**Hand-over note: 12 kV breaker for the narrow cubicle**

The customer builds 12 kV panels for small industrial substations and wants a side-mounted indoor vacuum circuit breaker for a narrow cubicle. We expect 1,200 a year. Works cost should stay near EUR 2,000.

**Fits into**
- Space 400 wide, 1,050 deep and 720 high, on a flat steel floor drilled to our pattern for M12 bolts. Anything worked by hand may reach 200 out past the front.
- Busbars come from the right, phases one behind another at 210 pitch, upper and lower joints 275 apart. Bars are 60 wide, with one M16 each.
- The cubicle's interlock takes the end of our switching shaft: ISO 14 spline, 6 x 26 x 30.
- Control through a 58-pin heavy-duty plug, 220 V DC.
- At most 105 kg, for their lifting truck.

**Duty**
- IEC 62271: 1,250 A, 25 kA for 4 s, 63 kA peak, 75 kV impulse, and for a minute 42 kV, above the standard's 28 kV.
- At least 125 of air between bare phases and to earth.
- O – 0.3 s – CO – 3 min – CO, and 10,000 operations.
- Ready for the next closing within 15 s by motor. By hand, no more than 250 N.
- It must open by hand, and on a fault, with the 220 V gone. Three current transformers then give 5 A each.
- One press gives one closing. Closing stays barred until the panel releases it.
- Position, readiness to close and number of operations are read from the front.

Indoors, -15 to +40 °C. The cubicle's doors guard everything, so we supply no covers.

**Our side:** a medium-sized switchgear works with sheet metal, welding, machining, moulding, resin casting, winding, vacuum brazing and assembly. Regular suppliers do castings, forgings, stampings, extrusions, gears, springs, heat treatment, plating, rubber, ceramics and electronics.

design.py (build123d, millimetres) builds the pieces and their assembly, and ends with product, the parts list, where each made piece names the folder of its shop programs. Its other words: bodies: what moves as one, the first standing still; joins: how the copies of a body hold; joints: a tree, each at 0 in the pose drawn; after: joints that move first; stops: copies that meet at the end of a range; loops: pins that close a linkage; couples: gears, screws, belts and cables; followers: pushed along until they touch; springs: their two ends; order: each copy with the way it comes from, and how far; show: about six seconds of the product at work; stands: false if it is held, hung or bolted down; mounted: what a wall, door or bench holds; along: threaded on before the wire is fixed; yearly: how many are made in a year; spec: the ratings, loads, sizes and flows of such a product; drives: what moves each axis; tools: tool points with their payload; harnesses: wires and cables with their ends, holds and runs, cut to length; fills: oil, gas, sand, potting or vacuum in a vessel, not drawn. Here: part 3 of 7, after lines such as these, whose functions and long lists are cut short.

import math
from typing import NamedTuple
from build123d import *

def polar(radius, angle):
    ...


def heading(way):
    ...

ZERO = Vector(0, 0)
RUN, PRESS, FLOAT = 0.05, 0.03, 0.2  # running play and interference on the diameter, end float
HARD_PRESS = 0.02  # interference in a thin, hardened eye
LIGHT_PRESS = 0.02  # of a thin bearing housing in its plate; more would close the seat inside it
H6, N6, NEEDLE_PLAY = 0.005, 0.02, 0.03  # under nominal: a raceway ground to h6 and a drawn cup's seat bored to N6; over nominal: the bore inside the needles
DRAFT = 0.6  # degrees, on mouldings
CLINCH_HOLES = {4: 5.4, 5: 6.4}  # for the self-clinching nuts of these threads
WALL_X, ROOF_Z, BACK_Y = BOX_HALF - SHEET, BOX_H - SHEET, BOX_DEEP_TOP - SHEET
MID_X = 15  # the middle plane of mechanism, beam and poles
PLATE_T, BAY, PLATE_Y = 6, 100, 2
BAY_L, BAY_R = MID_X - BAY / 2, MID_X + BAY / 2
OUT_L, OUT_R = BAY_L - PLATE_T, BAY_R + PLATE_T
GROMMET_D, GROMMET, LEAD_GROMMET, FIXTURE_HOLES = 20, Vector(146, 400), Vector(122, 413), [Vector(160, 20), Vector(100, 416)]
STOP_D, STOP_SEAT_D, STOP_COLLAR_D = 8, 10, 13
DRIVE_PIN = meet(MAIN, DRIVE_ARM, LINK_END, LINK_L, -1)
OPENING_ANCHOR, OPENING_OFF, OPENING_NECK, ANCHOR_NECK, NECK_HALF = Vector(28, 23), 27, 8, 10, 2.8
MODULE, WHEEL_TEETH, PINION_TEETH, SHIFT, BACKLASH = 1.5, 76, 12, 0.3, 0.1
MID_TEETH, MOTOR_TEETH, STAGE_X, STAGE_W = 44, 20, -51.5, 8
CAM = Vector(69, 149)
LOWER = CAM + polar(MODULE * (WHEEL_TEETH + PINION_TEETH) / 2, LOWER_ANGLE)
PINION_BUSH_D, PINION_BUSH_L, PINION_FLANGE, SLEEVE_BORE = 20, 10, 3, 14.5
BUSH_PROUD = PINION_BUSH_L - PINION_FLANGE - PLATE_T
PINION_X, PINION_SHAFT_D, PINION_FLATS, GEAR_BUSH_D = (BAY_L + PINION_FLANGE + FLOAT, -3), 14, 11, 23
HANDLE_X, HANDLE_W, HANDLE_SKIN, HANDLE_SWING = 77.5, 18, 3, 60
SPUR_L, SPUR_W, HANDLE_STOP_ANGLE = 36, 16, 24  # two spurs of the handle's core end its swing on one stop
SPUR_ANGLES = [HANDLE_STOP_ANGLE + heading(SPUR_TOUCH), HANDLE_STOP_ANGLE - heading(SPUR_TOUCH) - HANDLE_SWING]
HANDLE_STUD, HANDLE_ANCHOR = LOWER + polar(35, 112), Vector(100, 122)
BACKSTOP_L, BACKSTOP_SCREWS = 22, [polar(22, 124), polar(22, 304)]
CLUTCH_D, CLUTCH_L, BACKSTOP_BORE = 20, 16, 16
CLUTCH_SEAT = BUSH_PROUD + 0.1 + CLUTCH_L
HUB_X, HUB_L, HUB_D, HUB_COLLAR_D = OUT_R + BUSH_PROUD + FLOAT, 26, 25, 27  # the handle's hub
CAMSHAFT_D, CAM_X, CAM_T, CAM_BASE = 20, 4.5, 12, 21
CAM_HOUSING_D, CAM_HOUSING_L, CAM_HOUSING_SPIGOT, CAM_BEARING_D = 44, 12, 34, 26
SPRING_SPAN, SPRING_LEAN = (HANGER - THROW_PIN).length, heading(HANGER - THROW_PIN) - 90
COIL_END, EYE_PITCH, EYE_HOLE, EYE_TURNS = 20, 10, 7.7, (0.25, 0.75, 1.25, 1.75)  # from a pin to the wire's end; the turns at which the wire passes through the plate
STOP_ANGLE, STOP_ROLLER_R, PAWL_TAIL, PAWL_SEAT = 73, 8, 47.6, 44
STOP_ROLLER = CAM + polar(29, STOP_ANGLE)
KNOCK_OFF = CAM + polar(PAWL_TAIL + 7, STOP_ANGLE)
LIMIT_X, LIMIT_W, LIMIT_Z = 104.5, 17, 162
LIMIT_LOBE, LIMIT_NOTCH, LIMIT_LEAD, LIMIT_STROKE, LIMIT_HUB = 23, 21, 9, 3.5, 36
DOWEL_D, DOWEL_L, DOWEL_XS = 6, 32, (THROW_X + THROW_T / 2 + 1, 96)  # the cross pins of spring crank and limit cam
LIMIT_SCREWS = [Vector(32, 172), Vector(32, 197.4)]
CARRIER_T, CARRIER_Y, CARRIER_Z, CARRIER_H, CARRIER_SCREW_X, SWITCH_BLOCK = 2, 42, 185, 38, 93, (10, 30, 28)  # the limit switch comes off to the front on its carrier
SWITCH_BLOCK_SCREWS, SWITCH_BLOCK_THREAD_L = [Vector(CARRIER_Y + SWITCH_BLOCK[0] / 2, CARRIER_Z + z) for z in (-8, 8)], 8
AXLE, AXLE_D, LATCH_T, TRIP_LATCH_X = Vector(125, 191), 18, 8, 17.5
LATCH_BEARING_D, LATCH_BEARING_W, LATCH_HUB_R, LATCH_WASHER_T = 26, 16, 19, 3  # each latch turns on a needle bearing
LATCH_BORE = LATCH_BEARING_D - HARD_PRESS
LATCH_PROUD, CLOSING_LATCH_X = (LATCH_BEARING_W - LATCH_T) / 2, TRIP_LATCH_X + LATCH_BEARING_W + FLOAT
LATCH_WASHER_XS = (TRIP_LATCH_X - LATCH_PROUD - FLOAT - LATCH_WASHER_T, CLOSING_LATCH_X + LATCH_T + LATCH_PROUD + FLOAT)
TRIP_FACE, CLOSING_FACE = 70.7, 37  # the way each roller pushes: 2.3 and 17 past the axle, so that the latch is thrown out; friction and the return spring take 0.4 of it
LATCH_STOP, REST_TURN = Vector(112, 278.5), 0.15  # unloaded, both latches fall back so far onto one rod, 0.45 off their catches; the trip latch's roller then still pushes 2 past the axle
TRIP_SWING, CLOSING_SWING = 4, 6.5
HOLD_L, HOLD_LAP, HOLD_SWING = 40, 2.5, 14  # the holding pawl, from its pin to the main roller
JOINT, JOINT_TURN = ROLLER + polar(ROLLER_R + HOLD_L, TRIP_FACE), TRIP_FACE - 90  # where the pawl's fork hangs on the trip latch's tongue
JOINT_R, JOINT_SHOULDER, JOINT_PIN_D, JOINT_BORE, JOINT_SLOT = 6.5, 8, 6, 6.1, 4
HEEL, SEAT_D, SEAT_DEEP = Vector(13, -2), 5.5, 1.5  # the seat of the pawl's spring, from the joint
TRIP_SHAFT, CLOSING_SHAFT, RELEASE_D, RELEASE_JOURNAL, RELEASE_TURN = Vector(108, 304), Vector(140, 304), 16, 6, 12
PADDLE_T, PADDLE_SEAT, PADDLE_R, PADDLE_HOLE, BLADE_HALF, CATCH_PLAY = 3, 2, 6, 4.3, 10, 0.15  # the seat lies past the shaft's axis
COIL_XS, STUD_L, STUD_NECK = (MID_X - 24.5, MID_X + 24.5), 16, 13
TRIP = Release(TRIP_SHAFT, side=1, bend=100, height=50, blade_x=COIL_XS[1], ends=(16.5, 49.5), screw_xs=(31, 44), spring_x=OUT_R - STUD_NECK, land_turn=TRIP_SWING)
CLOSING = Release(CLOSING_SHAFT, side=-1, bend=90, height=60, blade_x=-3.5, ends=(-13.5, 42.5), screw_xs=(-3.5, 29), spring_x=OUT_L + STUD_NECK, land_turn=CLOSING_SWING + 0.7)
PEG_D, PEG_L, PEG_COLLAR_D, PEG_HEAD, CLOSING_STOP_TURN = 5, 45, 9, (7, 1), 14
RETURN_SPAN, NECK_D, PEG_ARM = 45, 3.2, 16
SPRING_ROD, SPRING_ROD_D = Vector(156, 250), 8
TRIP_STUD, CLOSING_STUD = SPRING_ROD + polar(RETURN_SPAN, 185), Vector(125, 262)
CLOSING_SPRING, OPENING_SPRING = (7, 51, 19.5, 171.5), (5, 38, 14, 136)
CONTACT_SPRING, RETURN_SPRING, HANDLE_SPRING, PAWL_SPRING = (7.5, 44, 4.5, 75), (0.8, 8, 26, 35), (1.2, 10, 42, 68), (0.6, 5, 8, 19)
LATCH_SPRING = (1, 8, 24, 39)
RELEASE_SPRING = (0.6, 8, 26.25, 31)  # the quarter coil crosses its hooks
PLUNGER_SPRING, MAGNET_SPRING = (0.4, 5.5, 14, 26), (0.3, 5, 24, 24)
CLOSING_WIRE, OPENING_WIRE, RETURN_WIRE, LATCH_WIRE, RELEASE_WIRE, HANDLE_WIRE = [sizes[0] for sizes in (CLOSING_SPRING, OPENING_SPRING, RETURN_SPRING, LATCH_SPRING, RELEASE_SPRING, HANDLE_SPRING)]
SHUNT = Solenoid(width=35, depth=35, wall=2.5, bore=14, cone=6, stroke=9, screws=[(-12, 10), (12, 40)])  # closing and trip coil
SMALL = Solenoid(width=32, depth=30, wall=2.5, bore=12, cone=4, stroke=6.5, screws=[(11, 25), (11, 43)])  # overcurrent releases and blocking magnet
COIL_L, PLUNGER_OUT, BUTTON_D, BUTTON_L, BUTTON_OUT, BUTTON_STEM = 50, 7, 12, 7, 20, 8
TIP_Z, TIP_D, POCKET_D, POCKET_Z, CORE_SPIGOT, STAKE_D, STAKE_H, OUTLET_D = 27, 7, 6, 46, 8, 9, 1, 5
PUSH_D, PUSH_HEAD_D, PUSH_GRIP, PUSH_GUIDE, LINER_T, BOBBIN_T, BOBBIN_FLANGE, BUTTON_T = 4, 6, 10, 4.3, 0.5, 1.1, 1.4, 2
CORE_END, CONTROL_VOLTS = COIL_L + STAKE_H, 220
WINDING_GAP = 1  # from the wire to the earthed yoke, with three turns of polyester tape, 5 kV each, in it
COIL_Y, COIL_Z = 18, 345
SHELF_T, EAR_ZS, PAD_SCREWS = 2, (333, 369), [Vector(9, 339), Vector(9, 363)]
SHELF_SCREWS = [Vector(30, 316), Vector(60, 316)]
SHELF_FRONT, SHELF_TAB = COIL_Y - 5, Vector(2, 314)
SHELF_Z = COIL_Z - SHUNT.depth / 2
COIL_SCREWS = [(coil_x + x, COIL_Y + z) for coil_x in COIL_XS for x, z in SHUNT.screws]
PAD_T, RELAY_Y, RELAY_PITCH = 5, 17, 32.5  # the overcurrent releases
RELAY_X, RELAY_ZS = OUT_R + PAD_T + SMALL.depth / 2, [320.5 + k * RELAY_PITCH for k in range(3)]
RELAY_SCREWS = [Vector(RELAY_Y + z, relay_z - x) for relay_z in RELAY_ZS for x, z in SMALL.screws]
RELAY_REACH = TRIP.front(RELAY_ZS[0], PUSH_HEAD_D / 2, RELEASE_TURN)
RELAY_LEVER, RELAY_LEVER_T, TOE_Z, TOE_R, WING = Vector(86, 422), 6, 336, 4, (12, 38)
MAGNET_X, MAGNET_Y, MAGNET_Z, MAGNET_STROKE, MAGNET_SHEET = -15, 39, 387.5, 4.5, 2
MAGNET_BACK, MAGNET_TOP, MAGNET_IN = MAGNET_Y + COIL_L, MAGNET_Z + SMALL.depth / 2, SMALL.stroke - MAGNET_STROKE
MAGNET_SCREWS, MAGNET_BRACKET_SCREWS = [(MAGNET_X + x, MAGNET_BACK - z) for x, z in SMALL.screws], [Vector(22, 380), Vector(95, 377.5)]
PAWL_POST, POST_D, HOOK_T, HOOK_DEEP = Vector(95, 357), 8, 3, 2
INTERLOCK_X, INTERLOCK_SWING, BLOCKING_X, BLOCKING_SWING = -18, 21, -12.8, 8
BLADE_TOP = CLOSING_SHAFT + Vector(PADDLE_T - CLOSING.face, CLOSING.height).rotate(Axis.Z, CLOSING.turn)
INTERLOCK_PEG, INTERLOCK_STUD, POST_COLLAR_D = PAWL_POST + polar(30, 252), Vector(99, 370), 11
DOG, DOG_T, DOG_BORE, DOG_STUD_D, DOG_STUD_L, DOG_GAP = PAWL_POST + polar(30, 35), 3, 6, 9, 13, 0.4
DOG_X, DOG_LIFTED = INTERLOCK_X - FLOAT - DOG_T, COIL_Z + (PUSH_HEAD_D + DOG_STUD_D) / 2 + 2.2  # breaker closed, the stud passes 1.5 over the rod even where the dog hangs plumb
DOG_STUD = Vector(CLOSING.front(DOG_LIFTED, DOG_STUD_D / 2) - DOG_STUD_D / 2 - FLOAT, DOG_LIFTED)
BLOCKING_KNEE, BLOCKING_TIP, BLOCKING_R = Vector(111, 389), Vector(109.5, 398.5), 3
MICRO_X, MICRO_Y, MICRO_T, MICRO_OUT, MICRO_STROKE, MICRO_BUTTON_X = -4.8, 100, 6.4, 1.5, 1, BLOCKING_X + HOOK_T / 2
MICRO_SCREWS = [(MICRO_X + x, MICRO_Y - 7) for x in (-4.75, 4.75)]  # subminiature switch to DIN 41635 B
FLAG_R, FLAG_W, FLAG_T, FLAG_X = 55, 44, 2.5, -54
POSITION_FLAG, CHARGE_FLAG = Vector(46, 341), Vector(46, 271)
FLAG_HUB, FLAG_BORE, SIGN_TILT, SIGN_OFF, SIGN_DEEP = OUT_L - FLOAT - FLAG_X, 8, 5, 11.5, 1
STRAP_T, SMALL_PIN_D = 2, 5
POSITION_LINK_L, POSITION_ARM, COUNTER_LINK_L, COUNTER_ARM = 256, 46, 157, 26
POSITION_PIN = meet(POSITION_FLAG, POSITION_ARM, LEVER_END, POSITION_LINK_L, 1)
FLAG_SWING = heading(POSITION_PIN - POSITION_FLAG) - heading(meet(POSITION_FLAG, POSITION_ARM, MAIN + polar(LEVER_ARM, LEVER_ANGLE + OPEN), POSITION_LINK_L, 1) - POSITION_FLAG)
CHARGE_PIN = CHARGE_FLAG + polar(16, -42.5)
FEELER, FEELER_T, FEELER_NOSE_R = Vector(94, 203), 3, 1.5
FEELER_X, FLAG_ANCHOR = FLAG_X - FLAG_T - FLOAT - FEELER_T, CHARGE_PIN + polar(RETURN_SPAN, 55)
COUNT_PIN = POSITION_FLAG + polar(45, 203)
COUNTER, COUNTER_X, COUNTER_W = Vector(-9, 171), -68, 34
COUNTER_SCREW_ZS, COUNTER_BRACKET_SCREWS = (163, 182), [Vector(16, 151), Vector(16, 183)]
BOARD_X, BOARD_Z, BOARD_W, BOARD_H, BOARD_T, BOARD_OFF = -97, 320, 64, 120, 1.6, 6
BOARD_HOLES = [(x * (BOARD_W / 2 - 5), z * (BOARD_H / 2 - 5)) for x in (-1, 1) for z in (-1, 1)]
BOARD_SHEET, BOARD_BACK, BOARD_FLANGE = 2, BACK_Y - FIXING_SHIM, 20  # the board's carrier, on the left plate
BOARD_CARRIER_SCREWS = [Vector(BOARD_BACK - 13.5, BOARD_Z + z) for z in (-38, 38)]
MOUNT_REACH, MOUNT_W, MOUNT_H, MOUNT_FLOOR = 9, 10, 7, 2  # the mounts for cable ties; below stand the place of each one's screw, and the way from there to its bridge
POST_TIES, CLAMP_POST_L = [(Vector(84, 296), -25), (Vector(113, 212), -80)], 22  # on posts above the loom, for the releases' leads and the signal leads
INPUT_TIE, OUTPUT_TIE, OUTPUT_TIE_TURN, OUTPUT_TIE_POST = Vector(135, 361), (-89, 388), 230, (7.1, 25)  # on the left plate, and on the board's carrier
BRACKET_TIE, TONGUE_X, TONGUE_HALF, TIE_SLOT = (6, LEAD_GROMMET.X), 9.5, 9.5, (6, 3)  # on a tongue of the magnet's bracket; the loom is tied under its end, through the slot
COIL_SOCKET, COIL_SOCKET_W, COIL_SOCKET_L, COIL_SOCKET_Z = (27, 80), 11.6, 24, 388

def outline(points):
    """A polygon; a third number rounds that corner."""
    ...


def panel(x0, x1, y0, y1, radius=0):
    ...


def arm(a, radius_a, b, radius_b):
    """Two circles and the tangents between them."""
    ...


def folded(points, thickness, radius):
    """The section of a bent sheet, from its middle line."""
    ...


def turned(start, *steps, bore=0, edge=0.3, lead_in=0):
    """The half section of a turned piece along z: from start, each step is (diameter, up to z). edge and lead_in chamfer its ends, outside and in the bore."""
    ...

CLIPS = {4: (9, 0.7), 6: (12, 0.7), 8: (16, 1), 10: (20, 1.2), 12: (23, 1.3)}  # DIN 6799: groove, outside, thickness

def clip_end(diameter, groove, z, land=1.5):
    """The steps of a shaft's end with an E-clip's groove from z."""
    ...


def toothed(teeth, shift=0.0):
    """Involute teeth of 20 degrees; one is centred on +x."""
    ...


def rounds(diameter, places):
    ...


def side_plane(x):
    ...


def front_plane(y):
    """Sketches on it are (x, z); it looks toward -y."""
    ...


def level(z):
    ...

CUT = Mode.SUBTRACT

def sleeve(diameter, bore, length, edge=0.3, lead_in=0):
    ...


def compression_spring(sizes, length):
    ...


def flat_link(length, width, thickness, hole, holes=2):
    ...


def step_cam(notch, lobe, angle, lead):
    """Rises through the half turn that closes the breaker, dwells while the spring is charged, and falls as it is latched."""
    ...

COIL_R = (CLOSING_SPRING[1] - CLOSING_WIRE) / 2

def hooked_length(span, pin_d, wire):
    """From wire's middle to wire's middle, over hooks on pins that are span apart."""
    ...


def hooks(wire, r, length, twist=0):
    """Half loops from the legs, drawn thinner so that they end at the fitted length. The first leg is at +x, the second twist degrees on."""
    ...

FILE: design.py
def coiled_spring(sizes, length):
    """An extension spring with an open hook at each end."""
    wire, outer, coils, _ = sizes
    r = (outer - wire) / 2
    pitch = (length - 4 * r) / coils
    with BuildPart() as spring:
        with BuildLine():
            helix = Helix(pitch, coils * pitch, r, center=(0, 0, 2 * r), mode=Mode.PRIVATE)
            cuts = [0.2 / coils, *[k / coils for k in range(1, coils)], 1 - 0.2 / coils]
            Spline((r, 0, r), helix @ cuts[0], tangents=((0, 0, 1), helix % cuts[0]))
            add([helix.edge().trim(a, b) for a, b in zip(cuts, cuts[1:])])
            Spline(helix @ cuts[-1], (r, 0, length - r), tangents=(helix % cuts[-1], (0, 0, 1)))
        sweep(level(r) * rounds(wire, [(r, 0)]), clean=False)
        add(hooks(wire, r, length), clean=False)
    return spring.part


def small_spring(sizes, length):
    """A close-wound extension spring: its coils as a tube, and two open hooks."""
    wire, outer, coils, _ = sizes
    r, twist = (outer - wire) / 2, 360 * (coils % 1)
    with BuildPart() as spring:
        revolve(turned(2 * r - wire / 2, (outer + 0.1, length - 2 * r + wire / 2), bore=outer - 2 * wire - 0.1, edge=0), Axis.Z)
        extrude(level(r) * rounds(wire, [(r, 0)]), r)
        extrude(level(length - r) * rounds(wire, [polar(r, twist)]), -r)
        add(hooks(wire, r, length, twist))
    return spring.part


def make_closing_spring():
    """200 N discharged, 1430 N and 580 MPa charged: 68 J, of which the contact and opening springs take 46 and friction about 10. z = 0 is the crank pin."""
    held, active = EYE_TURNS[-1], CLOSING_SPRING[2]
    turns, pitch = round(active + 2 * held), (SPRING_SPAN - 2 * (COIL_END + held * EYE_PITCH)) / active

    def on_wire(turn):
        free = min(max(turn - held, 0), active)
        return polar(COIL_R, 360 * (turn - EYE_TURNS[0])) + Vector(0, 0, COIL_END + (turn - free) * EYE_PITCH + free * pitch)

    with BuildPart() as spring:
        with BuildLine():
            wire = Spline(*[on_wire(k / 12) for k in range(12 * turns + 1)])
        sweep(Plane(wire @ 0, z_dir=wire % 0) * rounds(CLOSING_WIRE, [ZERO]), is_frenet=True)
    return spring.part


def make_opening_spring():
    """Each of the two pulls 560 N closed, with 880 MPa in its hooks, and 210 N open, where they hold nearly twice the air's push on the bellows."""
    return coiled_spring(OPENING_SPRING, hooked_length((DRIVE_PIN - OPENING_ANCHOR).length, (ANCHOR_NECK + OPENING_NECK) / 2, OPENING_WIRE))


def make_latch_spring():
    """Resets the trip latch with 0.69 N m, even if the holding pawl lies on the roller and pushes it out with 0.4."""
    return small_spring(LATCH_SPRING, hooked_length(RETURN_SPAN, NECK_D, LATCH_WIRE))


def make_return_spring():
    """For the closing latch, the interlock pawl and the charge flag."""
    return small_spring(RETURN_SPRING, hooked_length(RETURN_SPAN, NECK_D, RETURN_WIRE))


def make_release_spring():
    """For both release shafts, whose studs stand across the anchors."""
    return small_spring(RELEASE_SPRING, hooked_length(RETURN_SPAN, NECK_D, RELEASE_WIRE))


def make_handle_spring():
    return small_spring(HANDLE_SPRING, hooked_length((HANDLE_ANCHOR - HANDLE_STUD).length, NECK_D, HANDLE_WIRE))


def make_upper_pinion():
    """The motor's pinion shaft; two flats at its left end carry the intermediate gear."""
    diameter, clip = PINION_SHAFT_D - H6, CLIPS[10][1]
    with BuildPart() as shaft:
        revolve(turned(STAGE_X - clip - 1.5, (diameter, STAGE_X - clip - 0.05), (10, STAGE_X), (diameter, OUT_R + BUSH_PROUD + 1)), Axis.Z)
        extrude(level(PINION_X[0]) * toothed(PINION_TEETH, SHIFT), PINION_X[1] - PINION_X[0])
        with BuildSketch(level(STAGE_X + STAGE_W)):
            with PolarLocations(PINION_FLATS / 2 - 0.02 + 2, 2):
                Rectangle(4, PINION_SHAFT_D)
        extrude(amount=-2 * STAGE_W, mode=CUT)
    return shaft.part


def make_lower_pinion():
    """The handle's pinion shaft; roller clutches grip both its ends."""
    with BuildPart() as shaft:
        revolve(turned(OUT_L - BACKSTOP_L + 2, *clip_end(PINION_SHAFT_D - H6, 10, HUB_X + HUB_L + FLOAT + 2.5, 2)), Axis.Z)
        extrude(level(PINION_X[0]) * toothed(PINION_TEETH, SHIFT), PINION_X[1] - PINION_X[0])
    return shaft.part


def make_pinion_sleeve():
    return sleeve(19, SLEEVE_BORE, BAY_R - PINION_FLANGE - FLOAT - PINION_X[1])


def make_intermediate_gear():
    with BuildPart() as gear:
        extrude(toothed(MID_TEETH), STAGE_W)
        with BuildSketch():
            Circle(PINION_SHAFT_D / 2)
            Rectangle(PINION_FLATS, PINION_SHAFT_D, mode=Mode.INTERSECT)
        extrude(amount=STAGE_W, mode=CUT)
    return gear.part


def motor_shaft_section(less=0.0):
    with BuildSketch() as sketch:
        Circle(5 - less)
        add(panel(4 - less, 6, -5, 5), mode=CUT)
    return sketch.sketch


def make_motor_pinion():
    with BuildPart() as gear:
        extrude(toothed(MOTOR_TEETH), STAGE_W)
        extrude(motor_shaft_section(), STAGE_W, mode=CUT)
    return gear.part


def backstop_bore():
    """The roller clutch is pressed home on the step; the pinion's bush shuts it in and centres the housing."""
    return turned(0, (PINION_BUSH_D + 0.1, CLUTCH_SEAT - CLUTCH_L), (CLUTCH_D - N6, CLUTCH_SEAT), (BACKSTOP_BORE, BACKSTOP_L), edge=0)


def make_backstop_housing():
    with BuildPart() as housing:
        with BuildSketch():
            for place in BACKSTOP_SCREWS:
                add(arm(ZERO, 15, place, 5))
            add(rounds(4, BACKSTOP_SCREWS), mode=CUT)
        extrude(amount=6)
        revolve(turned(0, (28, BACKSTOP_L), edge=0.8), Axis.Z)
        revolve(backstop_bore(), Axis.Z, mode=CUT)
    return housing.part


def handle_outline(inset):
    """From the hub the handle sweeps forward and rises in front of the motor."""
    hub, top = 19 - inset, 185 - inset
    front = [polar(hub, 228), Vector(-27 + inset, 6), Vector(-33 + inset, 31), Vector(-37 + inset, 69), Vector(-43 + inset, 127), Vector(-45 + inset, top)]
    back = [Vector(-30 - inset, top), Vector(-27.5 - inset, 127), Vector(-21 - inset, 80), Vector(-6 - inset, 42), polar(hub, 52)]
    with BuildSketch() as sketch:
        with BuildLine():
            Spline(*front)
            Line(front[-1], back[0])
            Spline(*back, tangents=(back[1] - back[0], back[-1].rotate(Axis.Z, -90)))
            ThreePointArc(back[-1], polar(hub, -40), front[0])
        make_face()
        fillet(sketch.vertices().group_by(Axis.Y)[-1], 5 - inset)
    return sketch.sketch


def core_outline(inset=HANDLE_SKIN):
    """The spurs stay bare, so that steel meets the stop."""
    with BuildSketch() as sketch:
        add(handle_outline(inset))
        for angle in SPUR_ANGLES:
            add(arm(ZERO, SPUR_W / 2, polar(SPUR_L + 2, angle), SPUR_W / 2))
    return sketch.sketch


def make_handle_core(inset=HANDLE_SKIN):
    with BuildPart() as core:
        with BuildSketch():
            add(core_outline(inset))
            Circle(HUB_D / 2, mode=CUT)
            add(rounds(5, [HANDLE_STUD - LOWER]), mode=CUT)
        extrude(amount=HANDLE_W - 2 * HANDLE_SKIN)
    return core.part


def make_handle_hub():
    """Knurled and pressed into the core, and only then honed to N6, it backs the clutch and its two bearings. The clutch carries 8 N m at most: charged, the gears run free."""
    core = HANDLE_X + HANDLE_SKIN - HUB_X
    with BuildPart() as hub:
        revolve(turned(0, (HUB_COLLAR_D, core), (HUB_D + LIGHT_PRESS, core + HANDLE_W - 2 * HANDLE_SKIN), (HUB_D - 0.2, HUB_L), bore=CLUTCH_D - N6), Axis.Z)
    return hub.part


def make_handle():
    """Moulded over its core, with draft both ways from the middle."""
    with BuildPart() as handle:
        loft([level(z) * handle_outline(inset) for z, inset in ((0, 0.2), (HANDLE_W / 2, 0), (HANDLE_W, 0.2))], ruled=True)
        fillet(handle.edges().group_by(Axis.Z)[0] + handle.edges().group_by(Axis.Z)[-1], 1.5)
        extrude(level(HANDLE_SKIN) * core_outline(), HANDLE_W - 2 * HANDLE_SKIN, mode=CUT)
        Hole(HUB_COLLAR_D / 2 + 0.25)
        extrude(rounds(5.5, [HANDLE_STUD - LOWER]), HANDLE_W, mode=CUT)
    return handle.part


LIMIT_ANGLE = 180 - math.degrees(math.asin((LIMIT_Z - CAM.Y) / (LIMIT_NOTCH + 3)))
LIMIT_TIP = CAM + polar(LIMIT_NOTCH + 3, LIMIT_ANGLE)


def make_limit_cam():
    """It keeps the limit switch pressed until the spring passes dead centre. Then the plunger drops off its step: the make contact stops the motor,
    and the break contacts let the closing coil be fed and report the spring charged."""
    start = OUT_R + CAM_HOUSING_L + FLOAT
    with BuildPart() as cam:
        revolve(turned(start, (LIMIT_HUB, LIMIT_X + 3.5), edge=0), Axis.Z)
        extrude(level(LIMIT_X + 3.5) * step_cam(LIMIT_NOTCH, LIMIT_LOBE, LIMIT_ANGLE, LIMIT_LEAD), 10)
        extrude(level(start) * rounds(CAMSHAFT_D, [ZERO]), 50, mode=CUT)
        extrude(Plane.YZ * rounds(DOWEL_D, [(0, DOWEL_XS[1])]), LIMIT_HUB, both=True, mode=CUT)
    return cam.part


def make_switch_block():
    """Stands on the right plate; the carrier's screws go into its front."""
    deep, high, length = SWITCH_BLOCK
    with BuildPart() as block:
        extrude(panel(CARRIER_Y, CARRIER_Y + deep, CARRIER_Z - high / 2, CARRIER_Z + high / 2), length)
        extrude(rounds(4, SWITCH_BLOCK_SCREWS), SWITCH_BLOCK_THREAD_L, mode=CUT)
        extrude(rounds(3.3, SWITCH_BLOCK_SCREWS), SWITCH_BLOCK_THREAD_L + 3, mode=CUT)
        extrude(side_plane(CARRIER_Y) * rounds(4, [(at.Y, CARRIER_SCREW_X - OUT_R) for at in SWITCH_BLOCK_SCREWS]), deep, mode=CUT)
    return block.part


def make_switch_carrier():
    """The limit switch is screwed to it on the bench. Its own two screws are reached from the front, with the handle swung down."""
    side, back = LIMIT_X - CARRIER_T / 2, CARRIER_Y - CARRIER_T / 2
    with BuildPart() as carrier:
        extrude(level(CARRIER_Z) * folded([(side, LIMIT_SCREWS[0].X - 7), (side, back), (CARRIER_SCREW_X - 7, back)], CARRIER_T, 2), CARRIER_H / 2, both=True)
        extrude(side_plane(LIMIT_X) * rounds(4, LIMIT_SCREWS), -CARRIER_T, mode=CUT)
        extrude(front_plane(CARRIER_Y) * rounds(4.5, [(CARRIER_SCREW_X, at.Y) for at in SWITCH_BLOCK_SCREWS]), CARRIER_T, mode=CUT)
    return carrier.part


def make_clamp_post():
    return sleeve(8, 4.5, CLAMP_POST_L)

def make_board_carrier():
    """The board lies behind the closing spring, where no hand reaches it in the box; on this it is plugged on the bench, and goes in with the mechanism."""
    flange, web = OUT_L - BOARD_SHEET / 2, BOARD_BACK - BOARD_SHEET / 2
    left, front, half, (ear_x, ear_z) = BOARD_X - BOARD_W / 2 - 1, BOARD_BACK - BOARD_FLANGE, BOARD_H / 2 + 3, OUTPUT_TIE
    with BuildPart() as carrier:
        extrude(level(BOARD_Z) * folded([(flange, front), (flange, web), (left, web)], BOARD_SHEET, 2), half, both=True)
        fillet(carrier.edges().filter_by(Axis.Y).group_by(Axis.X)[0] + carrier.edges().filter_by(Axis.X).group_by(Axis.Y)[0], 4)
        extrude(front_plane(BOARD_BACK) * panel(ear_x - 10, ear_x + 10, BOARD_Z, ear_z + 8, 4), BOARD_SHEET)  # it passes under the spring hanger
        with BuildSketch(front_plane(BOARD_BACK)):
            add(rounds(4.2, [(BOARD_X + x, BOARD_Z + z) for x, z in BOARD_HOLES]))
            add(rounds(OUTPUT_TIE_POST[0], [OUTPUT_TIE]))
        extrude(amount=BOARD_SHEET, mode=CUT)
        extrude(side_plane(OUT_L) * rounds(4.5, BOARD_CARRIER_SCREWS), -BOARD_SHEET, mode=CUT)
    return carrier.part


# Latches and release shafts

def make_latch_axle():
    """The needles of both latches run on it."""
    with BuildPart() as axle:
        revolve(turned(OUT_L, (AXLE_D - H6, BAY_L + 0.1), (22, LATCH_WASHER_XS[0]), (AXLE_D - H6, OUT_R), edge=0.8), Axis.Z)
    return axle.part


def make_latch_spacer():
    return sleeve(23, AXLE_D + 0.5, BAY_R - LATCH_WASHER_XS[1] - LATCH_WASHER_T)


def make_latch_ring():
    """One lies on the bearing at each side of a latch, so that between the two washers no latch can move more than 0.4 along the axle."""
    return sleeve(32, LATCH_BEARING_D + FLOAT, LATCH_PROUD + RUN)


def make_latch_stop():
    """Shut in between the plates. It springs under the closing latch's 0.05 J, with 500 N and 220 MPa."""
    with BuildPart() as rod:
        revolve(turned(OUT_L, (6 - RUN, BAY_L + 0.1), (STOP_D, BAY_R - 0.1), (6 - RUN, OUT_R)), Axis.Z)
    return rod.part


def latch_tip(release):
    """From the axle: the root and the edge of the face that lies on the paddle's catch, and the end of the land that passes it.
    The face is square to the radius through the catch's corner, so that the shaft lets go without pushing the loaded latch back."""
    r, lap = RELEASE_D / 2, PADDLE_T - PADDLE_SEAT
    tip, root = [release.at - AXLE + Vector(r + CATCH_PLAY + (lap - up) * lap / r, up).rotate(Axis.Z, release.turn) * release.side for up in (0, 7)]
    return root, tip, tip.rotate(Axis.Z, -release.side * release.land_turn)


def rest_face(way, turn):
    """From the axle: the ends of the ground face that looks that way, and meets the latch stop when the latch has turned so far."""
    touch = LATCH_STOP - AXLE - polar(STOP_D / 2, way)
    return [(touch + polar(along, way + 90)).rotate(Axis.Z, -turn) for along in (-4, 4)]


TRIP_REST, CLOSING_REST = rest_face(24, -REST_TURN), rest_face(180, REST_TURN)


def at_joint(behind, above):
    """A place on the trip latch, measured from the holding pawl's pin."""
    return JOINT - AXLE + Vector(behind, above).rotate(Axis.Z, JOINT_TURN)


TONGUE_CUT = (LATCH_T - JOINT_SLOT + FLOAT) / 2
LATCH_SEAT = Plane(at_joint(HEEL.X, JOINT_SHOULDER) + Vector(0, 0, LATCH_T / 2), z_dir=polar(1, TRIP_FACE))


def trip_latch_outline():
    """Its hook reaches over the trip shaft and rests on the paddle's rear edge; thrown out, it stops there with its finger."""
    shaft, r, heel = TRIP_SHAFT - AXLE, RELEASE_D / 2, HEEL.X + 4

    def at_shaft(behind, above):
        return shaft + polar(behind, heading(shaft) - 90) + polar(above, heading(shaft))

    foot = [Vector(-13, 3), *[at_joint(*place) for place in ((-JOINT_R, 20), (-JOINT_R, 0), (JOINT_R, 0), (JOINT_R, JOINT_SHOULDER), (heel, JOINT_SHOULDER), (heel, 13))], Vector(9, -9)]
    throat = [Vector(10, 6), *TRIP_REST, at_shaft(-r - 1, -12), at_shaft(-r - 1, 8.5)]
    hook = [*latch_tip(TRIP), *[at_shaft(behind, -4).rotate(Axis.Z, -TRIP_SWING) for behind in (r + RUN, r + 5)]]
    back = [at_shaft(r + 13, 6), at_shaft(r + 3, 17), at_shaft(-r - 5, 17), at_shaft(-r - 10, 12), at_shaft(-r - 10, -16), at_shaft(-11, -46)]
    with BuildSketch() as shape:
        add(outline(foot + throat + hook + back))
        fillet([shape.vertices().sort_by_distance(corner)[0] for corner in throat[-2:] + hook[:1] + hook[-1:] + back], 2)
        add(rounds(2 * JOINT_R, [JOINT - AXLE]))
        Circle(LATCH_HUB_R)
        Circle(LATCH_BORE / 2, mode=CUT)
        add(rounds(5, [TRIP_STUD - AXLE]), mode=CUT)
    return shape.sketch


def make_trip_latch():
    """Its tongue carries the holding pawl."""
    tongue = outline([at_joint(x * JOINT_SHOULDER, y * JOINT_SHOULDER) for x, y in ((-1, -1), (1, -1), (1, 1), (-1, 1))])
    with BuildPart() as latch:
        extrude(trip_latch_outline(), LATCH_T)
        extrude(rounds(JOINT_BORE, [JOINT - AXLE]), LATCH_T, mode=CUT)
        for z in (0, LATCH_T - TONGUE_CUT):
            extrude(level(z) * tongue, TONGUE_CUT, mode=CUT)
        extrude(LATCH_SEAT * rounds(SEAT_D, [ZERO]), SEAT_DEEP, mode=CUT)
    return latch.part


def holding_outline(reach=HOLD_L):
    """The face that takes the roller is round about the pin, so that the load can't fold the pawl. The hollow of its flank clears the open roller at any gap over 9."""
    heel = HEEL.X + 4
    with BuildSketch() as sketch:
        add(outline([(-HOLD_LAP, -reach - 1), (6, -reach - 1), (8.5, -16, 8), (heel, HEEL.Y - 4, 2), (heel, HEEL.Y), (-2, HEEL.Y), (-2, JOINT_SHOULDER), (-JOINT_R, JOINT_SHOULDER),
                     (-JOINT_R, -12, 8), (0, -29, 14)]))
        Circle(JOINT_R)
        fillet(sketch.vertices().sort_by_distance((JOINT_R, HEEL.Y, 0))[0], 1)
        Circle(reach, mode=Mode.INTERSECT)
    return sketch.sketch


def make_holding_pawl():
    """Props the main roller with 5 kN. It folds back as the roller closes past it, and is light enough to snap in before the cam lets go,
    while the trip latch stays on its catch. The tops of its cheeks stop it on the latch's shoulders."""
    with BuildPart() as pawl:
        extrude(holding_outline(), LATCH_T)
        Hole(JOINT_PIN_D / 2)
        with BuildSketch(front_plane(JOINT_SHOULDER)):
            with Locations((0, LATCH_T / 2)):
                SlotCenterToCenter(2 * JOINT_R + 1, JOINT_SLOT)
        extrude(amount=2 * JOINT_SHOULDER, mode=CUT)
        extrude(front_plane(HEEL.Y) * rounds(SEAT_D, [(HEEL.X, LATCH_T / 2)]), SEAT_DEEP, mode=CUT)
    return pawl.part


def make_holding_pin():
    return sleeve(JOINT_PIN_D + HARD_PRESS, 0, LATCH_T)


def make_closing_latch():
    """Its nose stops the cam's roller, and its tail rests on the closing paddle's front edge. Thrown out, it stops on the knock-off pin, its land still under the paddle."""
    touch, way = STOP_ROLLER + polar(STOP_ROLLER_R, CLOSING_FACE) - AXLE, heading(KNOCK_OFF - AXLE)
    stop = [(KNOCK_OFF - AXLE + polar(STOP_COLLAR_D / 2 + RUN, way + 90) + polar(along, way)).rotate(Axis.Z, CLOSING_SWING) for along in (-10, 2)]
    nose = [Vector(-11, 7), *stop, touch + polar(6, CLOSING_FACE + 90), touch + polar(2.5, CLOSING_FACE - 90), Vector(-24, -11), Vector(0, -12)]
    with BuildPart() as latch:
        with BuildSketch():
            add(outline([*nose, Vector(11, 0), *latch_tip(CLOSING), *CLOSING_REST]))
            Circle(LATCH_HUB_R)
            Circle(LATCH_BORE / 2, mode=CUT)
            add(rounds(5, [CLOSING_STUD - AXLE]), mode=CUT)
        extrude(amount=LATCH_T)
    return latch.part


def release_shaft_section():
    journal = RELEASE_JOURNAL - 2 * RUN
    return turned(OUT_L, (journal, BAY_L + FLOAT), (RELEASE_D, BAY_R - FLOAT), (journal, OUT_R))


def stud_plane(release):
    """Square to the hole for the return spring's stud."""
    return Plane((0, 0, release.spring_x), z_dir=polar(1, 90 + RELEASE_TURN - release.turn))


def release_shaft(release):
    start, end = release.ends
    with BuildPart() as shaft:
        revolve(release_shaft_section(), Axis.Z)
        with BuildSketch(level(start - FLOAT)):
            with Locations((0, release.side * (RELEASE_D - PADDLE_SEAT))):
                Rectangle(2 * RELEASE_D, 2 * RELEASE_D)
        extrude(amount=end - start + 2 * FLOAT, mode=CUT)
        extrude(Plane.XZ * rounds(4, [(0, x) for x in release.screw_xs]), RELEASE_D, both=True, mode=CUT)
        extrude(stud_plane(release) * rounds(5, [ZERO]), RELEASE_D, both=True, mode=CUT)
    return shaft.part


def make_trip_shaft():
    return release_shaft(TRIP)


def make_closing_shaft():
    return release_shaft(CLOSING)


def paddle(release):
    """Hardened: the latch rests on an edge of its plate, and the solenoid's rod pushes its blade."""
    r, (start, end), up = RELEASE_D / 2, release.ends, polar(1, 180 - release.bend)
    top = release.knee + up * (release.height - release.knee.dot(up))
    with BuildPart() as part:
        extrude(level(start) * panel(-r, r, release.middle - PADDLE_T / 2, release.middle + PADDLE_T / 2), end - start)
        extrude(level(release.blade_x) * folded([(0, release.middle), release.knee, top], PADDLE_T, PADDLE_R), BLADE_HALF, both=True)
        fillet(part.edges().group_by(Axis(ZERO, up))[-1].filter_by(Plane.XY), 1.5)
        extrude(Plane.XZ * rounds(PADDLE_HOLE, [(0, x) for x in release.screw_xs]), r, both=True, mode=CUT)
    return part.part


def make_trip_paddle():
    """Its wing reaches through the right plate to the overcurrent releases."""
    out = polar(1, 270 - TRIP.bend)
    with BuildPart() as part:
        add(paddle(TRIP))
        extrude(Plane(out * TRIP.face, x_dir=(0, 0, 1), z_dir=out) * panel(TRIP.blade_x, RELAY_X + 5, *WING, 2), -PADDLE_T)
    return part.part


def make_closing_paddle():
    return paddle(CLOSING)


def post(stand_off, grip):
    with BuildPart() as part:
        revolve(turned(-PLATE_T, (POST_D + PRESS, 0), (POST_COLLAR_D, stand_off), *clip_end(POST_D - 2 * RUN, 6, stand_off + grip)), Axis.Z)
    return part.part


def make_lever_post():
    return post(RELAY_X - RELAY_LEVER_T / 2 - FLOAT - OUT_R, RELAY_LEVER_T + 2 * FLOAT)


def make_pawl_post():
    return post(INTERLOCK_X - FLOAT - BAY_L, BLOCKING_X + HOOK_T - INTERLOCK_X + 2 * FLOAT)


def make_feeler_post():
    return post(OUT_L - FEELER_X - FEELER_T - FLOAT, FEELER_T + 2 * FLOAT)


TOE = Vector(TRIP.front(TOE_Z, TOE_R, RELEASE_TURN) - TOE_R, TOE_Z) - RELAY_LEVER
RELAY_LEVER_SWING = 4.8


def make_overcurrent_lever():
    """Hangs behind the upper two releases, whose stroke is too short for the wing at their height; its toe pushes the wing lower down. Drawn released."""
    front, knee = RELAY_REACH - RELAY_LEVER.X, RELAY_ZS[1] - 2 - RELAY_LEVER.Y
    with BuildPart() as lever:
        with BuildSketch():
            add(outline([(front, -24, 6), (front, knee, 1), (TOE.X - TOE_R, knee - 8, 4), TOE - (TOE_R, 0), TOE + (TOE_R - 1, 0), (TOE.X + TOE_R - 1, knee - 7.5, 1.5),
                         (front + 8, knee - 3, 4), (front + 8, -24, 6), polar(7, 15), polar(7, 205)]))
            add(rounds(2 * TOE_R, [TOE]))
            Circle(POST_D)
            Circle(POST_D / 2, mode=CUT)
        extrude(amount=RELAY_LEVER_T)
    return lever.part


def hook_outline():
    """It lies on the closing paddle's blade. Lifted, it lets the blade pass, which then slides back under its ramp."""
    top = BLADE_TOP - PAWL_POST
    corners = [(-8, 0.1, 3), (1.2, 0.1), (1.4, -HOOK_DEEP), (16, 1, 1), (16, 5, 2), (0, 8, 6)]
    with BuildSketch() as sketch:
        add(outline([polar(7, -60), *[(top.X + y, top.Y + z, *radius) for y, z, *radius in corners], polar(7, 105)]))
        Circle(7.5)
    return sketch.sketch


def make_interlock_pawl():
    """Carries the closing dog. Its spring lowers it only when the breaker is fully open; else the position flag's lobe holds its peg back."""
    ends = [at - PAWL_POST for at in (DOG, INTERLOCK_STUD, INTERLOCK_PEG)]
    with BuildPart() as pawl:
        with BuildSketch():
            Circle(8)
            for end in ends:
                add(arm(ZERO, 7, end, 5.5))
            Circle(POST_D / 2, mode=CUT)
            add(rounds(5, ends), mode=CUT)
        extrude(amount=HOOK_T)
    return pawl.part


def make_interlock_peg(head=PEG_HEAD):
    """Riveted into the interlock pawl, against a collar that takes the flag's blow."""
    diameter, height = head
    with BuildPart() as peg:
        revolve(turned(-height, (diameter, 0), (PEG_D - RUN, HOOK_T), (PEG_COLLAR_D, HOOK_T + 5), (PEG_D, PEG_L)), Axis.Z)
    return peg.part


def make_closing_dog():
    """Gives one closing for each press. Its stud hangs between rod and blade, and is drawn out as the breaker closes; if the button is still held when the breaker opens,
    the stud lands on top of the rod. Its nose rests on the post's collar, so that the rod can't drag it forward."""
    stud, nose = DOG_STUD - DOG, PAWL_POST + polar(POST_COLLAR_D / 2 + 3 + RUN, -50) - DOG
    with BuildPart() as dog:
        with BuildSketch():
            add(arm(ZERO, 6, stud, 5.5))
            add(arm(stud, 4, nose, 3))
            Circle(DOG_BORE / 2, mode=CUT)
            add(rounds(5, [stud]), mode=CUT)
        extrude(amount=DOG_T)
    return dog.part


def make_dog_pin():
    with BuildPart() as pin:
        revolve(turned(DOG_X - FLOAT - 1.5, (9, DOG_X - FLOAT), (DOG_BORE - RUN, INTERLOCK_X), (5 + PRESS, INTERLOCK_X + HOOK_T)), Axis.Z)
    return pin.part


def make_dog_stud():
    with BuildPart() as stud:
        revolve(turned(-DOG_STUD_L, (DOG_STUD_D, 0), (5 + PRESS, DOG_T)), Axis.Z)
    return stud.part


def make_blocking_pawl():
    """Bars closing by its weight until the blocking magnet pulls its arm forward onto the microswitch."""
    knee = BLOCKING_KNEE - PAWL_POST
    with BuildPart() as pawl:
        with BuildSketch():
            add(hook_outline())
            add(arm(ZERO, 6, knee, BLOCKING_R))
            add(arm(knee, BLOCKING_R, BLOCKING_TIP - PAWL_POST, BLOCKING_R))
            Circle(POST_D / 2, mode=CUT)
        extrude(amount=HOOK_T)
    return pawl.part


LONG_STUD_L = 24
LONG_STUD_NECK = LONG_STUD_L - STUD_L + STUD_NECK
LATCH_SPRING_XS = (TRIP_LATCH_X + LATCH_T - STUD_NECK, OUT_R - LONG_STUD_NECK)


def make_spring_rod():
    neck = [(SPRING_ROD_D, LATCH_SPRING_XS[0] - 0.8), (NECK_D, LATCH_SPRING_XS[0] + 0.8)]
    with BuildPart() as rod:
        revolve(turned(OUT_L, (6 - RUN, BAY_L + 0.1), *neck, (SPRING_ROD_D, BAY_R - 0.1), (6 - RUN, OUT_R)), Axis.Z)
    return rod.part


# Solenoids: the winding draws the plunger onto the core, and its rod pushes out through the core

def yoke(size, outlet_z):
    with BuildPart() as part:
        with BuildSketch(Plane.YZ):
            add(panel(-size.depth / 2, size.depth / 2, 0, COIL_L, size.wall))
            add(panel(size.wall - size.depth / 2, size.depth / 2 - size.wall, size.wall, COIL_L - size.wall), mode=CUT)
        extrude(amount=size.width / 2, both=True)
        extrude(rounds(size.bore + 2 * LINER_T, [ZERO]), size.wall, mode=CUT)
        extrude(level(COIL_L) * rounds(CORE_SPIGOT, [ZERO]), -size.wall, mode=CUT)
        extrude(level(outlet_z) * rounds(OUTLET_D, [size.outlet]), size.wall, both=True, mode=CUT)  # for the leads
        extrude(front_plane(size.depth / 2) * rounds(3, size.screws), size.wall, mode=CUT)
    return part.part


def make_shunt_yoke():
    return yoke(SHUNT, COIL_L)


def make_overcurrent_yoke():
    return yoke(SMALL, COIL_L)


def make_magnet_yoke():
    return yoke(SMALL, 0)


def make_lead_bush():
    with BuildPart() as bush:
        revolve(turned(-SHUNT.wall - 1.5, (OUTLET_D + 0.7, -SHUNT.wall), (OUTLET_D, 0), (7.5, 1), bore=4, edge=0.5), Axis.Z)
    return bush.part


def core(size, end=((STAKE_D, CORE_END),)):
    """Staked into the yoke. Its hollow cone is the plunger's seat, with a pocket for the spring behind it."""
    seat = TIP_Z + size.stroke
    with BuildPart() as part:
        revolve(turned(seat - size.cone, (size.bore - RUN, COIL_L - size.wall), (CORE_SPIGOT - RUN, COIL_L), *end, bore=PUSH_GUIDE, edge=0), Axis.Z)
        revolve(Plane.XZ * outline([(0, seat - size.cone), (size.bore / 2 - 0.5, seat - size.cone), (TIP_D / 2, seat), (0, seat)]), Axis.Z, mode=CUT)
        extrude(level(seat) * rounds(POCKET_D, [ZERO]), POCKET_Z - seat, mode=CUT)
    return part.part


def make_shunt_core():
    return core(SHUNT)


def make_small_core():
    return core(SMALL)


def liner(size):
    """Guides the plunger, and keeps it from sticking to the yoke."""
    return sleeve(size.bore + 2 * LINER_T, size.bore, COIL_L - size.wall, edge=0)


def make_shunt_liner():
    return liner(SHUNT)


def make_small_liner():
    return liner(SMALL)


def bobbin(size):
    """Its origin is in the middle, where the two cores of its bore meet."""
    half, slope = size.bobbin_l / 2, math.tan(math.radians(DRAFT))
    bore, tube, rim = size.bore / 2 + LINER_T + RUN, size.bore / 2 + LINER_T + BOBBIN_T, size.winding_d / 2 + WINDING_GAP - 0.15
    with BuildPart() as part:
        revolve(Plane.XZ * outline([(bore, 0), (tube, 0), (tube, half - BOBBIN_FLANGE), (rim, half - BOBBIN_T), (rim, half), (bore + half * slope, half)]), Axis.Z)
        mirror(about=Plane.XY)
    return part.part


def make_shunt_bobbin():
    return bobbin(SHUNT)


def make_small_bobbin():
    return bobbin(SMALL)


def winding(size):
    half = size.bobbin_l / 2 - BOBBIN_FLANGE
    with BuildPart() as part:
        revolve(turned(-half, (size.winding_d, half), bore=size.bore + 2 * (LINER_T + BOBBIN_T), edge=0), Axis.Z)
    return part.part


def make_shunt_winding():
    """660 ohm, 73 W; an auxiliary contact cuts it after its stroke."""
    return winding(SHUNT)


def make_overcurrent_winding():
    """1.4 ohm, fed by a current transformer while a fault lasts."""
    return winding(SMALL)


def make_magnet_winding():
    """20 kilohm, 2.4 W; it may stay on."""
    return winding(SMALL)


def armature(size, start, *steps):
    """A solenoid's plunger; from start, steps lead up to its body. The rod is pressed home in its tip."""
    shoulder = TIP_Z - size.cone
    with BuildPart() as part:
        revolve(turned(start, *steps, (size.bore - 2 * RUN, shoulder), edge=0), Axis.Z)
        chamfer(part.edges().sort_by(Axis.Z)[0], 0.5)
        revolve(Plane.XZ * outline([(0, shoulder), (size.bore / 2 - 0.5, shoulder), (TIP_D / 2, TIP_Z), (0, TIP_Z)]), Axis.Z)
        revolve(turned(TIP_Z - PUSH_GRIP, (PUSH_D - 0.3, TIP_Z - PUSH_GRIP + 0.6), (PUSH_D, TIP_Z), edge=0), Axis.Z, mode=CUT)
    return part.part


def make_shunt_plunger():
    return armature(SHUNT, BUTTON_T - BUTTON_OUT, (BUTTON_STEM + 0.1, -PLUNGER_OUT))


def make_overcurrent_plunger():
    return armature(SMALL, -PLUNGER_OUT)


def make_magnet_plunger():
    """The blocking pawl's arm stands in its neck."""
    head = MAGNET_BACK - MAGNET_IN - BLOCKING_KNEE.X - BLOCKING_R - 0.1
    return armature(SMALL, head - 3, (SMALL.bore - 2 * RUN, head), (4, head + 16))


def make_push_button():
    with BuildPart() as button:
        extrude(rounds(BUTTON_D, [ZERO]), BUTTON_L, taper=1)
        fillet(button.edges().sort_by(Axis.Z)[-1], 1.5)
        extrude(rounds(BUTTON_STEM, [ZERO]), BUTTON_L - BUTTON_T, mode=CUT)
        fillet(button.edges(Select.LAST).sort_by(Axis.Z)[-1], 0.5)
    return button.part


def push_rod(head, sunk=0, tip=PUSH_HEAD_D / 2 - 0.2):
    """The spring draws its head back onto the core, at z = 0."""
    with BuildPart() as rod:
        revolve(turned(TIP_Z + sunk - PUSH_GRIP - CORE_END, (PUSH_D + PRESS, 0), (PUSH_HEAD_D, head), edge=0), Axis.Z)
        chamfer(rod.edges().sort_by(Axis.Z)[0], 0.8)
        fillet(rod.edges().sort_by(Axis.Z)[-1], min(tip, head / 3))
    return rod.part


def make_closing_rod():
    """Its flat end pushes the dog's stud; without that, its stroke falls short of the blade."""
    return push_rod(CLOSING.front(COIL_Z + PUSH_HEAD_D / 2, DOG_STUD_D / 2) - DOG_STUD_D - DOG_GAP - COIL_Y - CORE_END, tip=0.5)


def make_trip_rod():
    return push_rod(TRIP.front(COIL_Z, PUSH_HEAD_D / 2) - COIL_Y - CORE_END)


def make_overcurrent_rod():
    return push_rod(RELAY_REACH - SMALL.stroke - RELAY_Y - CORE_END)


def make_magnet_rod():
    return push_rod(3, MAGNET_IN)


def make_plunger_spring():
    return compression_spring(PLUNGER_SPRING, POCKET_Z - TIP_Z)


def make_magnet_spring():
    return compression_spring(MAGNET_SPRING, POCKET_Z - TIP_Z - MAGNET_IN)


# Brackets, flags and their links

def make_coil_shelf():
    """Its left ear is folded down and its right ear up."""
    half, z, front, back, top = BAY / 2 - SHELF_T / 2, SHELF_Z - SHELF_T / 2, SHELF_FRONT, COIL_Y + COIL_L + 2, EAR_ZS[1]
    with BuildPart() as shelf:
        extrude(front_plane(back) * folded([(-half, 309), (-half, z), (half, z), (half, top)], SHELF_T, 2), back)
        side = [(COIL_Y, 309, 4), (back, 309, 4), (back, 338), (34, 338), (20, top), (PLATE_Y, top, 2), (PLATE_Y, EAR_ZS[0], 2), (COIL_Y, EAR_ZS[0])]
        extrude(Plane.YZ * outline(side), BAY, both=True, mode=Mode.INTERSECT)
        with BuildPart():  # front lip with the tab for a cover screw
            extrude(Plane.YZ * folded([(front + 6, z), (front + 1, z), (front + 1, 300)], SHELF_T, 2), 43, both=True)
            lip = [(-43, 330), (-43, 317), (-14, 317, 2), (-12, 305, 6), (16, 305, 6), (18, 317, 2), (43, 317), (43, 330)]
            extrude(front_plane(front + 7) * outline(lip), 8, mode=Mode.INTERSECT)
        extrude(front_plane(front + SHELF_T) * rounds(CLINCH_HOLES[5], [SHELF_TAB]), SHELF_T, mode=CUT)
        extrude(level(SHELF_Z) * rounds(3.4, [(x - MID_X, y) for x, y in COIL_SCREWS]), -SHELF_T, mode=CUT)
        extrude(Plane.YZ * rounds(CLINCH_HOLES[4], SHELF_SCREWS + PAD_SCREWS), BAY, both=True, mode=CUT)
    return shelf.part


def make_release_pad():
    """Stands the three overcurrent releases off the right plate; the screws through its ear also hold the coil shelf."""
    with BuildPart() as pad:
        with BuildSketch():
            add(panel(RELAY_Y - 2, 70, RELAY_ZS[0] - 18, RELAY_ZS[-1] + 19, 2))
            add(panel(PLATE_Y, RELAY_Y + 5, *EAR_ZS, 4))
            add(rounds(3.4, RELAY_SCREWS), mode=CUT)
            add(rounds(4.5, PAD_SCREWS), mode=CUT)
        extrude(amount=PAD_T)
    return pad.part


def make_magnet_bracket():
    """Lies on the left plate; the blocking magnet and its microswitch hang under its flange. The magnet is slid in its slots to set the switch's travel."""
    web, flange, low, front = BAY_L + MAGNET_SHEET / 2, MAGNET_TOP + MAGNET_SHEET / 2, 372, 14
    shoulder, step, edge = MAGNET_TOP - 5, MAGNET_Y + 2, MICRO_X + 9
    (socket_x, socket_y), left, right, back = COIL_SOCKET, TONGUE_X - TONGUE_HALF, TONGUE_X + TONGUE_HALF, GROMMET.X + MOUNT_W / 2
    with BuildPart() as bracket:
        extrude(front_plane(MICRO_Y) * folded([(web, low), (web, flange), (edge, flange)], MAGNET_SHEET, 2), MICRO_Y - front)
        extrude(side_plane(BAY_L) * outline([(front, 383), (step - 3, shoulder), (step, shoulder, 1), (step, ROOF_Z), (front, ROOF_Z)]), BAY, mode=CUT)
        extrude(side_plane(BAY_L) * rounds(4.5, MAGNET_BRACKET_SCREWS), MAGNET_SHEET, mode=CUT)
        tongue = [(left, socket_y - 12), (socket_x + 12, socket_y - 12, 4), (socket_x + 12, socket_y + 12, 4), (right, socket_y + 12, 4), (right, back, 3), (left, back, 3)]
        extrude(level(MAGNET_TOP) * outline(tongue), MAGNET_SHEET)  # for the coils' socket and two ties
        with BuildSketch(level(MAGNET_TOP)):
            with Locations(*MAGNET_SCREWS):
                SlotCenterToCenter(2, 3.4, rotation=90)
            add(rounds(2, MICRO_SCREWS))
            add(rounds(4, [BRACKET_TIE]))
            with Locations((TONGUE_X, back - MOUNT_W - TIE_SLOT[1] / 2)):
                RectangleRounded(*TIE_SLOT, 1)
            with Locations(COIL_SOCKET):
                Rectangle(COIL_SOCKET_W + FLOAT, COIL_SOCKET_W + FLOAT)
        extrude(amount=MAGNET_SHEET, mode=CUT)
    return bracket.part


def make_counter_bracket():
    with BuildPart() as bracket:
        extrude(level(143) * folded([(COUNTER_X - 14, 1), (OUT_L - 1, 1), (OUT_L - 1, 24)], 2, 2), 60)
        extrude(front_plane(5) * outline([(COUNTER_X - 20, 140), (BAY_L, 140), (BAY_L, 190), (COUNTER_X + 14, 190, 2), (COUNTER_X + 14, 157, 2), (COUNTER_X - 20, 157)]), 6, mode=CUT)
        extrude(front_plane(2) * rounds(3.4, [(COUNTER_X, z) for z in COUNTER_SCREW_ZS]), 2, mode=CUT)
        extrude(side_plane(OUT_L) * rounds(6.6, COUNTER_BRACKET_SCREWS), -2, mode=CUT)
    return bracket.part


def flag(start, end, *arms):
    """A curved face on a web with a hub and these arms; z = 0 is the web's right side."""
    inner, lean = FLAG_R - FLAG_T, FLAG_W * math.tan(math.radians(DRAFT))
    with BuildPart() as part:
        revolve(Plane.XZ * outline([(0, 0), (FLAG_R, 0, 2.5), (FLAG_R - lean, -FLAG_W), (inner + lean, -FLAG_W), (inner, -FLAG_T, 1), (0, -FLAG_T)]), Axis.Z)
        with BuildPart(mode=Mode.INTERSECT):
            extrude(level(-FLAG_T) * outline([ZERO, polar(2 * FLAG_R, start), polar(2 * FLAG_R, end)]), FLAG_W, both=True, taper=DRAFT)
        with BuildSketch():
            add(arm(ZERO, 9, polar(32, (start + end) / 2), 12))
            for one in arms:
                add(one)
        extrude(amount=-FLAG_T)
        extrude(rounds(13, [ZERO]), FLAG_HUB, taper=DRAFT)
        fillet(min(part.edges(), key=lambda edge: (edge @ 0.5).length), 1)
        extrude(rounds(FLAG_BORE, [ZERO]), FLAG_HUB, taper=-DRAFT, mode=CUT)
        extrude(rounds(FLAG_BORE, [ZERO]), -FLAG_T, mode=CUT)
    return part.part


def sign_plane():
    return Plane((0, 0, -FLAG_W / 2), x_dir=(0, 0, 1), z_dir=(-1, 0, 0))


def interlock_lobe():
    """Its flank touches the interlock pawl's peg both closed and open."""
    closed = (INTERLOCK_PEG - POSITION_FLAG).rotate(Axis.Z, -SIGN_TILT)
    opened = (PAWL_POST - POSITION_FLAG + (INTERLOCK_PEG - PAWL_POST).rotate(Axis.Z, -INTERLOCK_SWING)).rotate(Axis.Z, FLAG_SWING - SIGN_TILT)
    way = heading(opened - closed)
    low, high = [at + polar(past, way) + polar(PEG_D / 2 + RUN, way + 90) for at, past in ((closed, -7), (opened, 11))]
    return outline([(0, -5), (low.X, low.Y, 2), high])


def make_position_flag():
    """Read by a sunk bar for closed and a sunk ring for open."""
    pins = [(pin - POSITION_FLAG).rotate(Axis.Z, -SIGN_TILT) for pin in (POSITION_PIN, COUNT_PIN)]
    with BuildPart() as part:
        add(flag(155, 205, *[arm(ZERO, 9, pin, 5.5) for pin in pins], interlock_lobe()))
        extrude(rounds(SMALL_PIN_D, pins), -FLAG_T, mode=CUT)
        with BuildPart(mode=CUT):
            with BuildSketch(sign_plane()):
                with Locations((0, SIGN_OFF)):
                    Rectangle(3, 11)
                with Locations((0, -SIGN_OFF)):
                    Circle(6)
                    Circle(4, mode=CUT)
            extrude(amount=FLAG_R)
            extrude(rounds(2 * (FLAG_R - SIGN_DEEP), [ZERO]), -FLAG_W, mode=CUT)
    return part.part


def make_charge_flag():
    """The stud in its boss lies on the feeler and takes the spring."""
    stud, boss = CHARGE_PIN - CHARGE_FLAG, 3
    with BuildPart() as part:
        add(flag(179, 226, arm(ZERO, 9, stud, 5.5)))
        extrude(rounds(2 * SMALL_PIN_D, [stud]), boss, taper=DRAFT)
        extrude(level(boss) * rounds(SMALL_PIN_D + PRESS, [stud]), -boss - FLAG_T, taper=DRAFT, mode=CUT)
    return part.part


def make_flag_post():
    with BuildPart() as post:
        revolve(turned(-PLATE_T, (POST_D + PRESS, 0), *clip_end(FLAG_BORE - 0.2, 6, OUT_L - FLAG_X + FLAG_T + FLOAT)), Axis.Z)
    return post.part


def make_position_link():
    return flat_link(POSITION_LINK_L, 10, STRAP_T, SMALL_PIN_D)


def make_counter_link():
    return flat_link(COUNTER_LINK_L, 9, STRAP_T, SMALL_PIN_D)
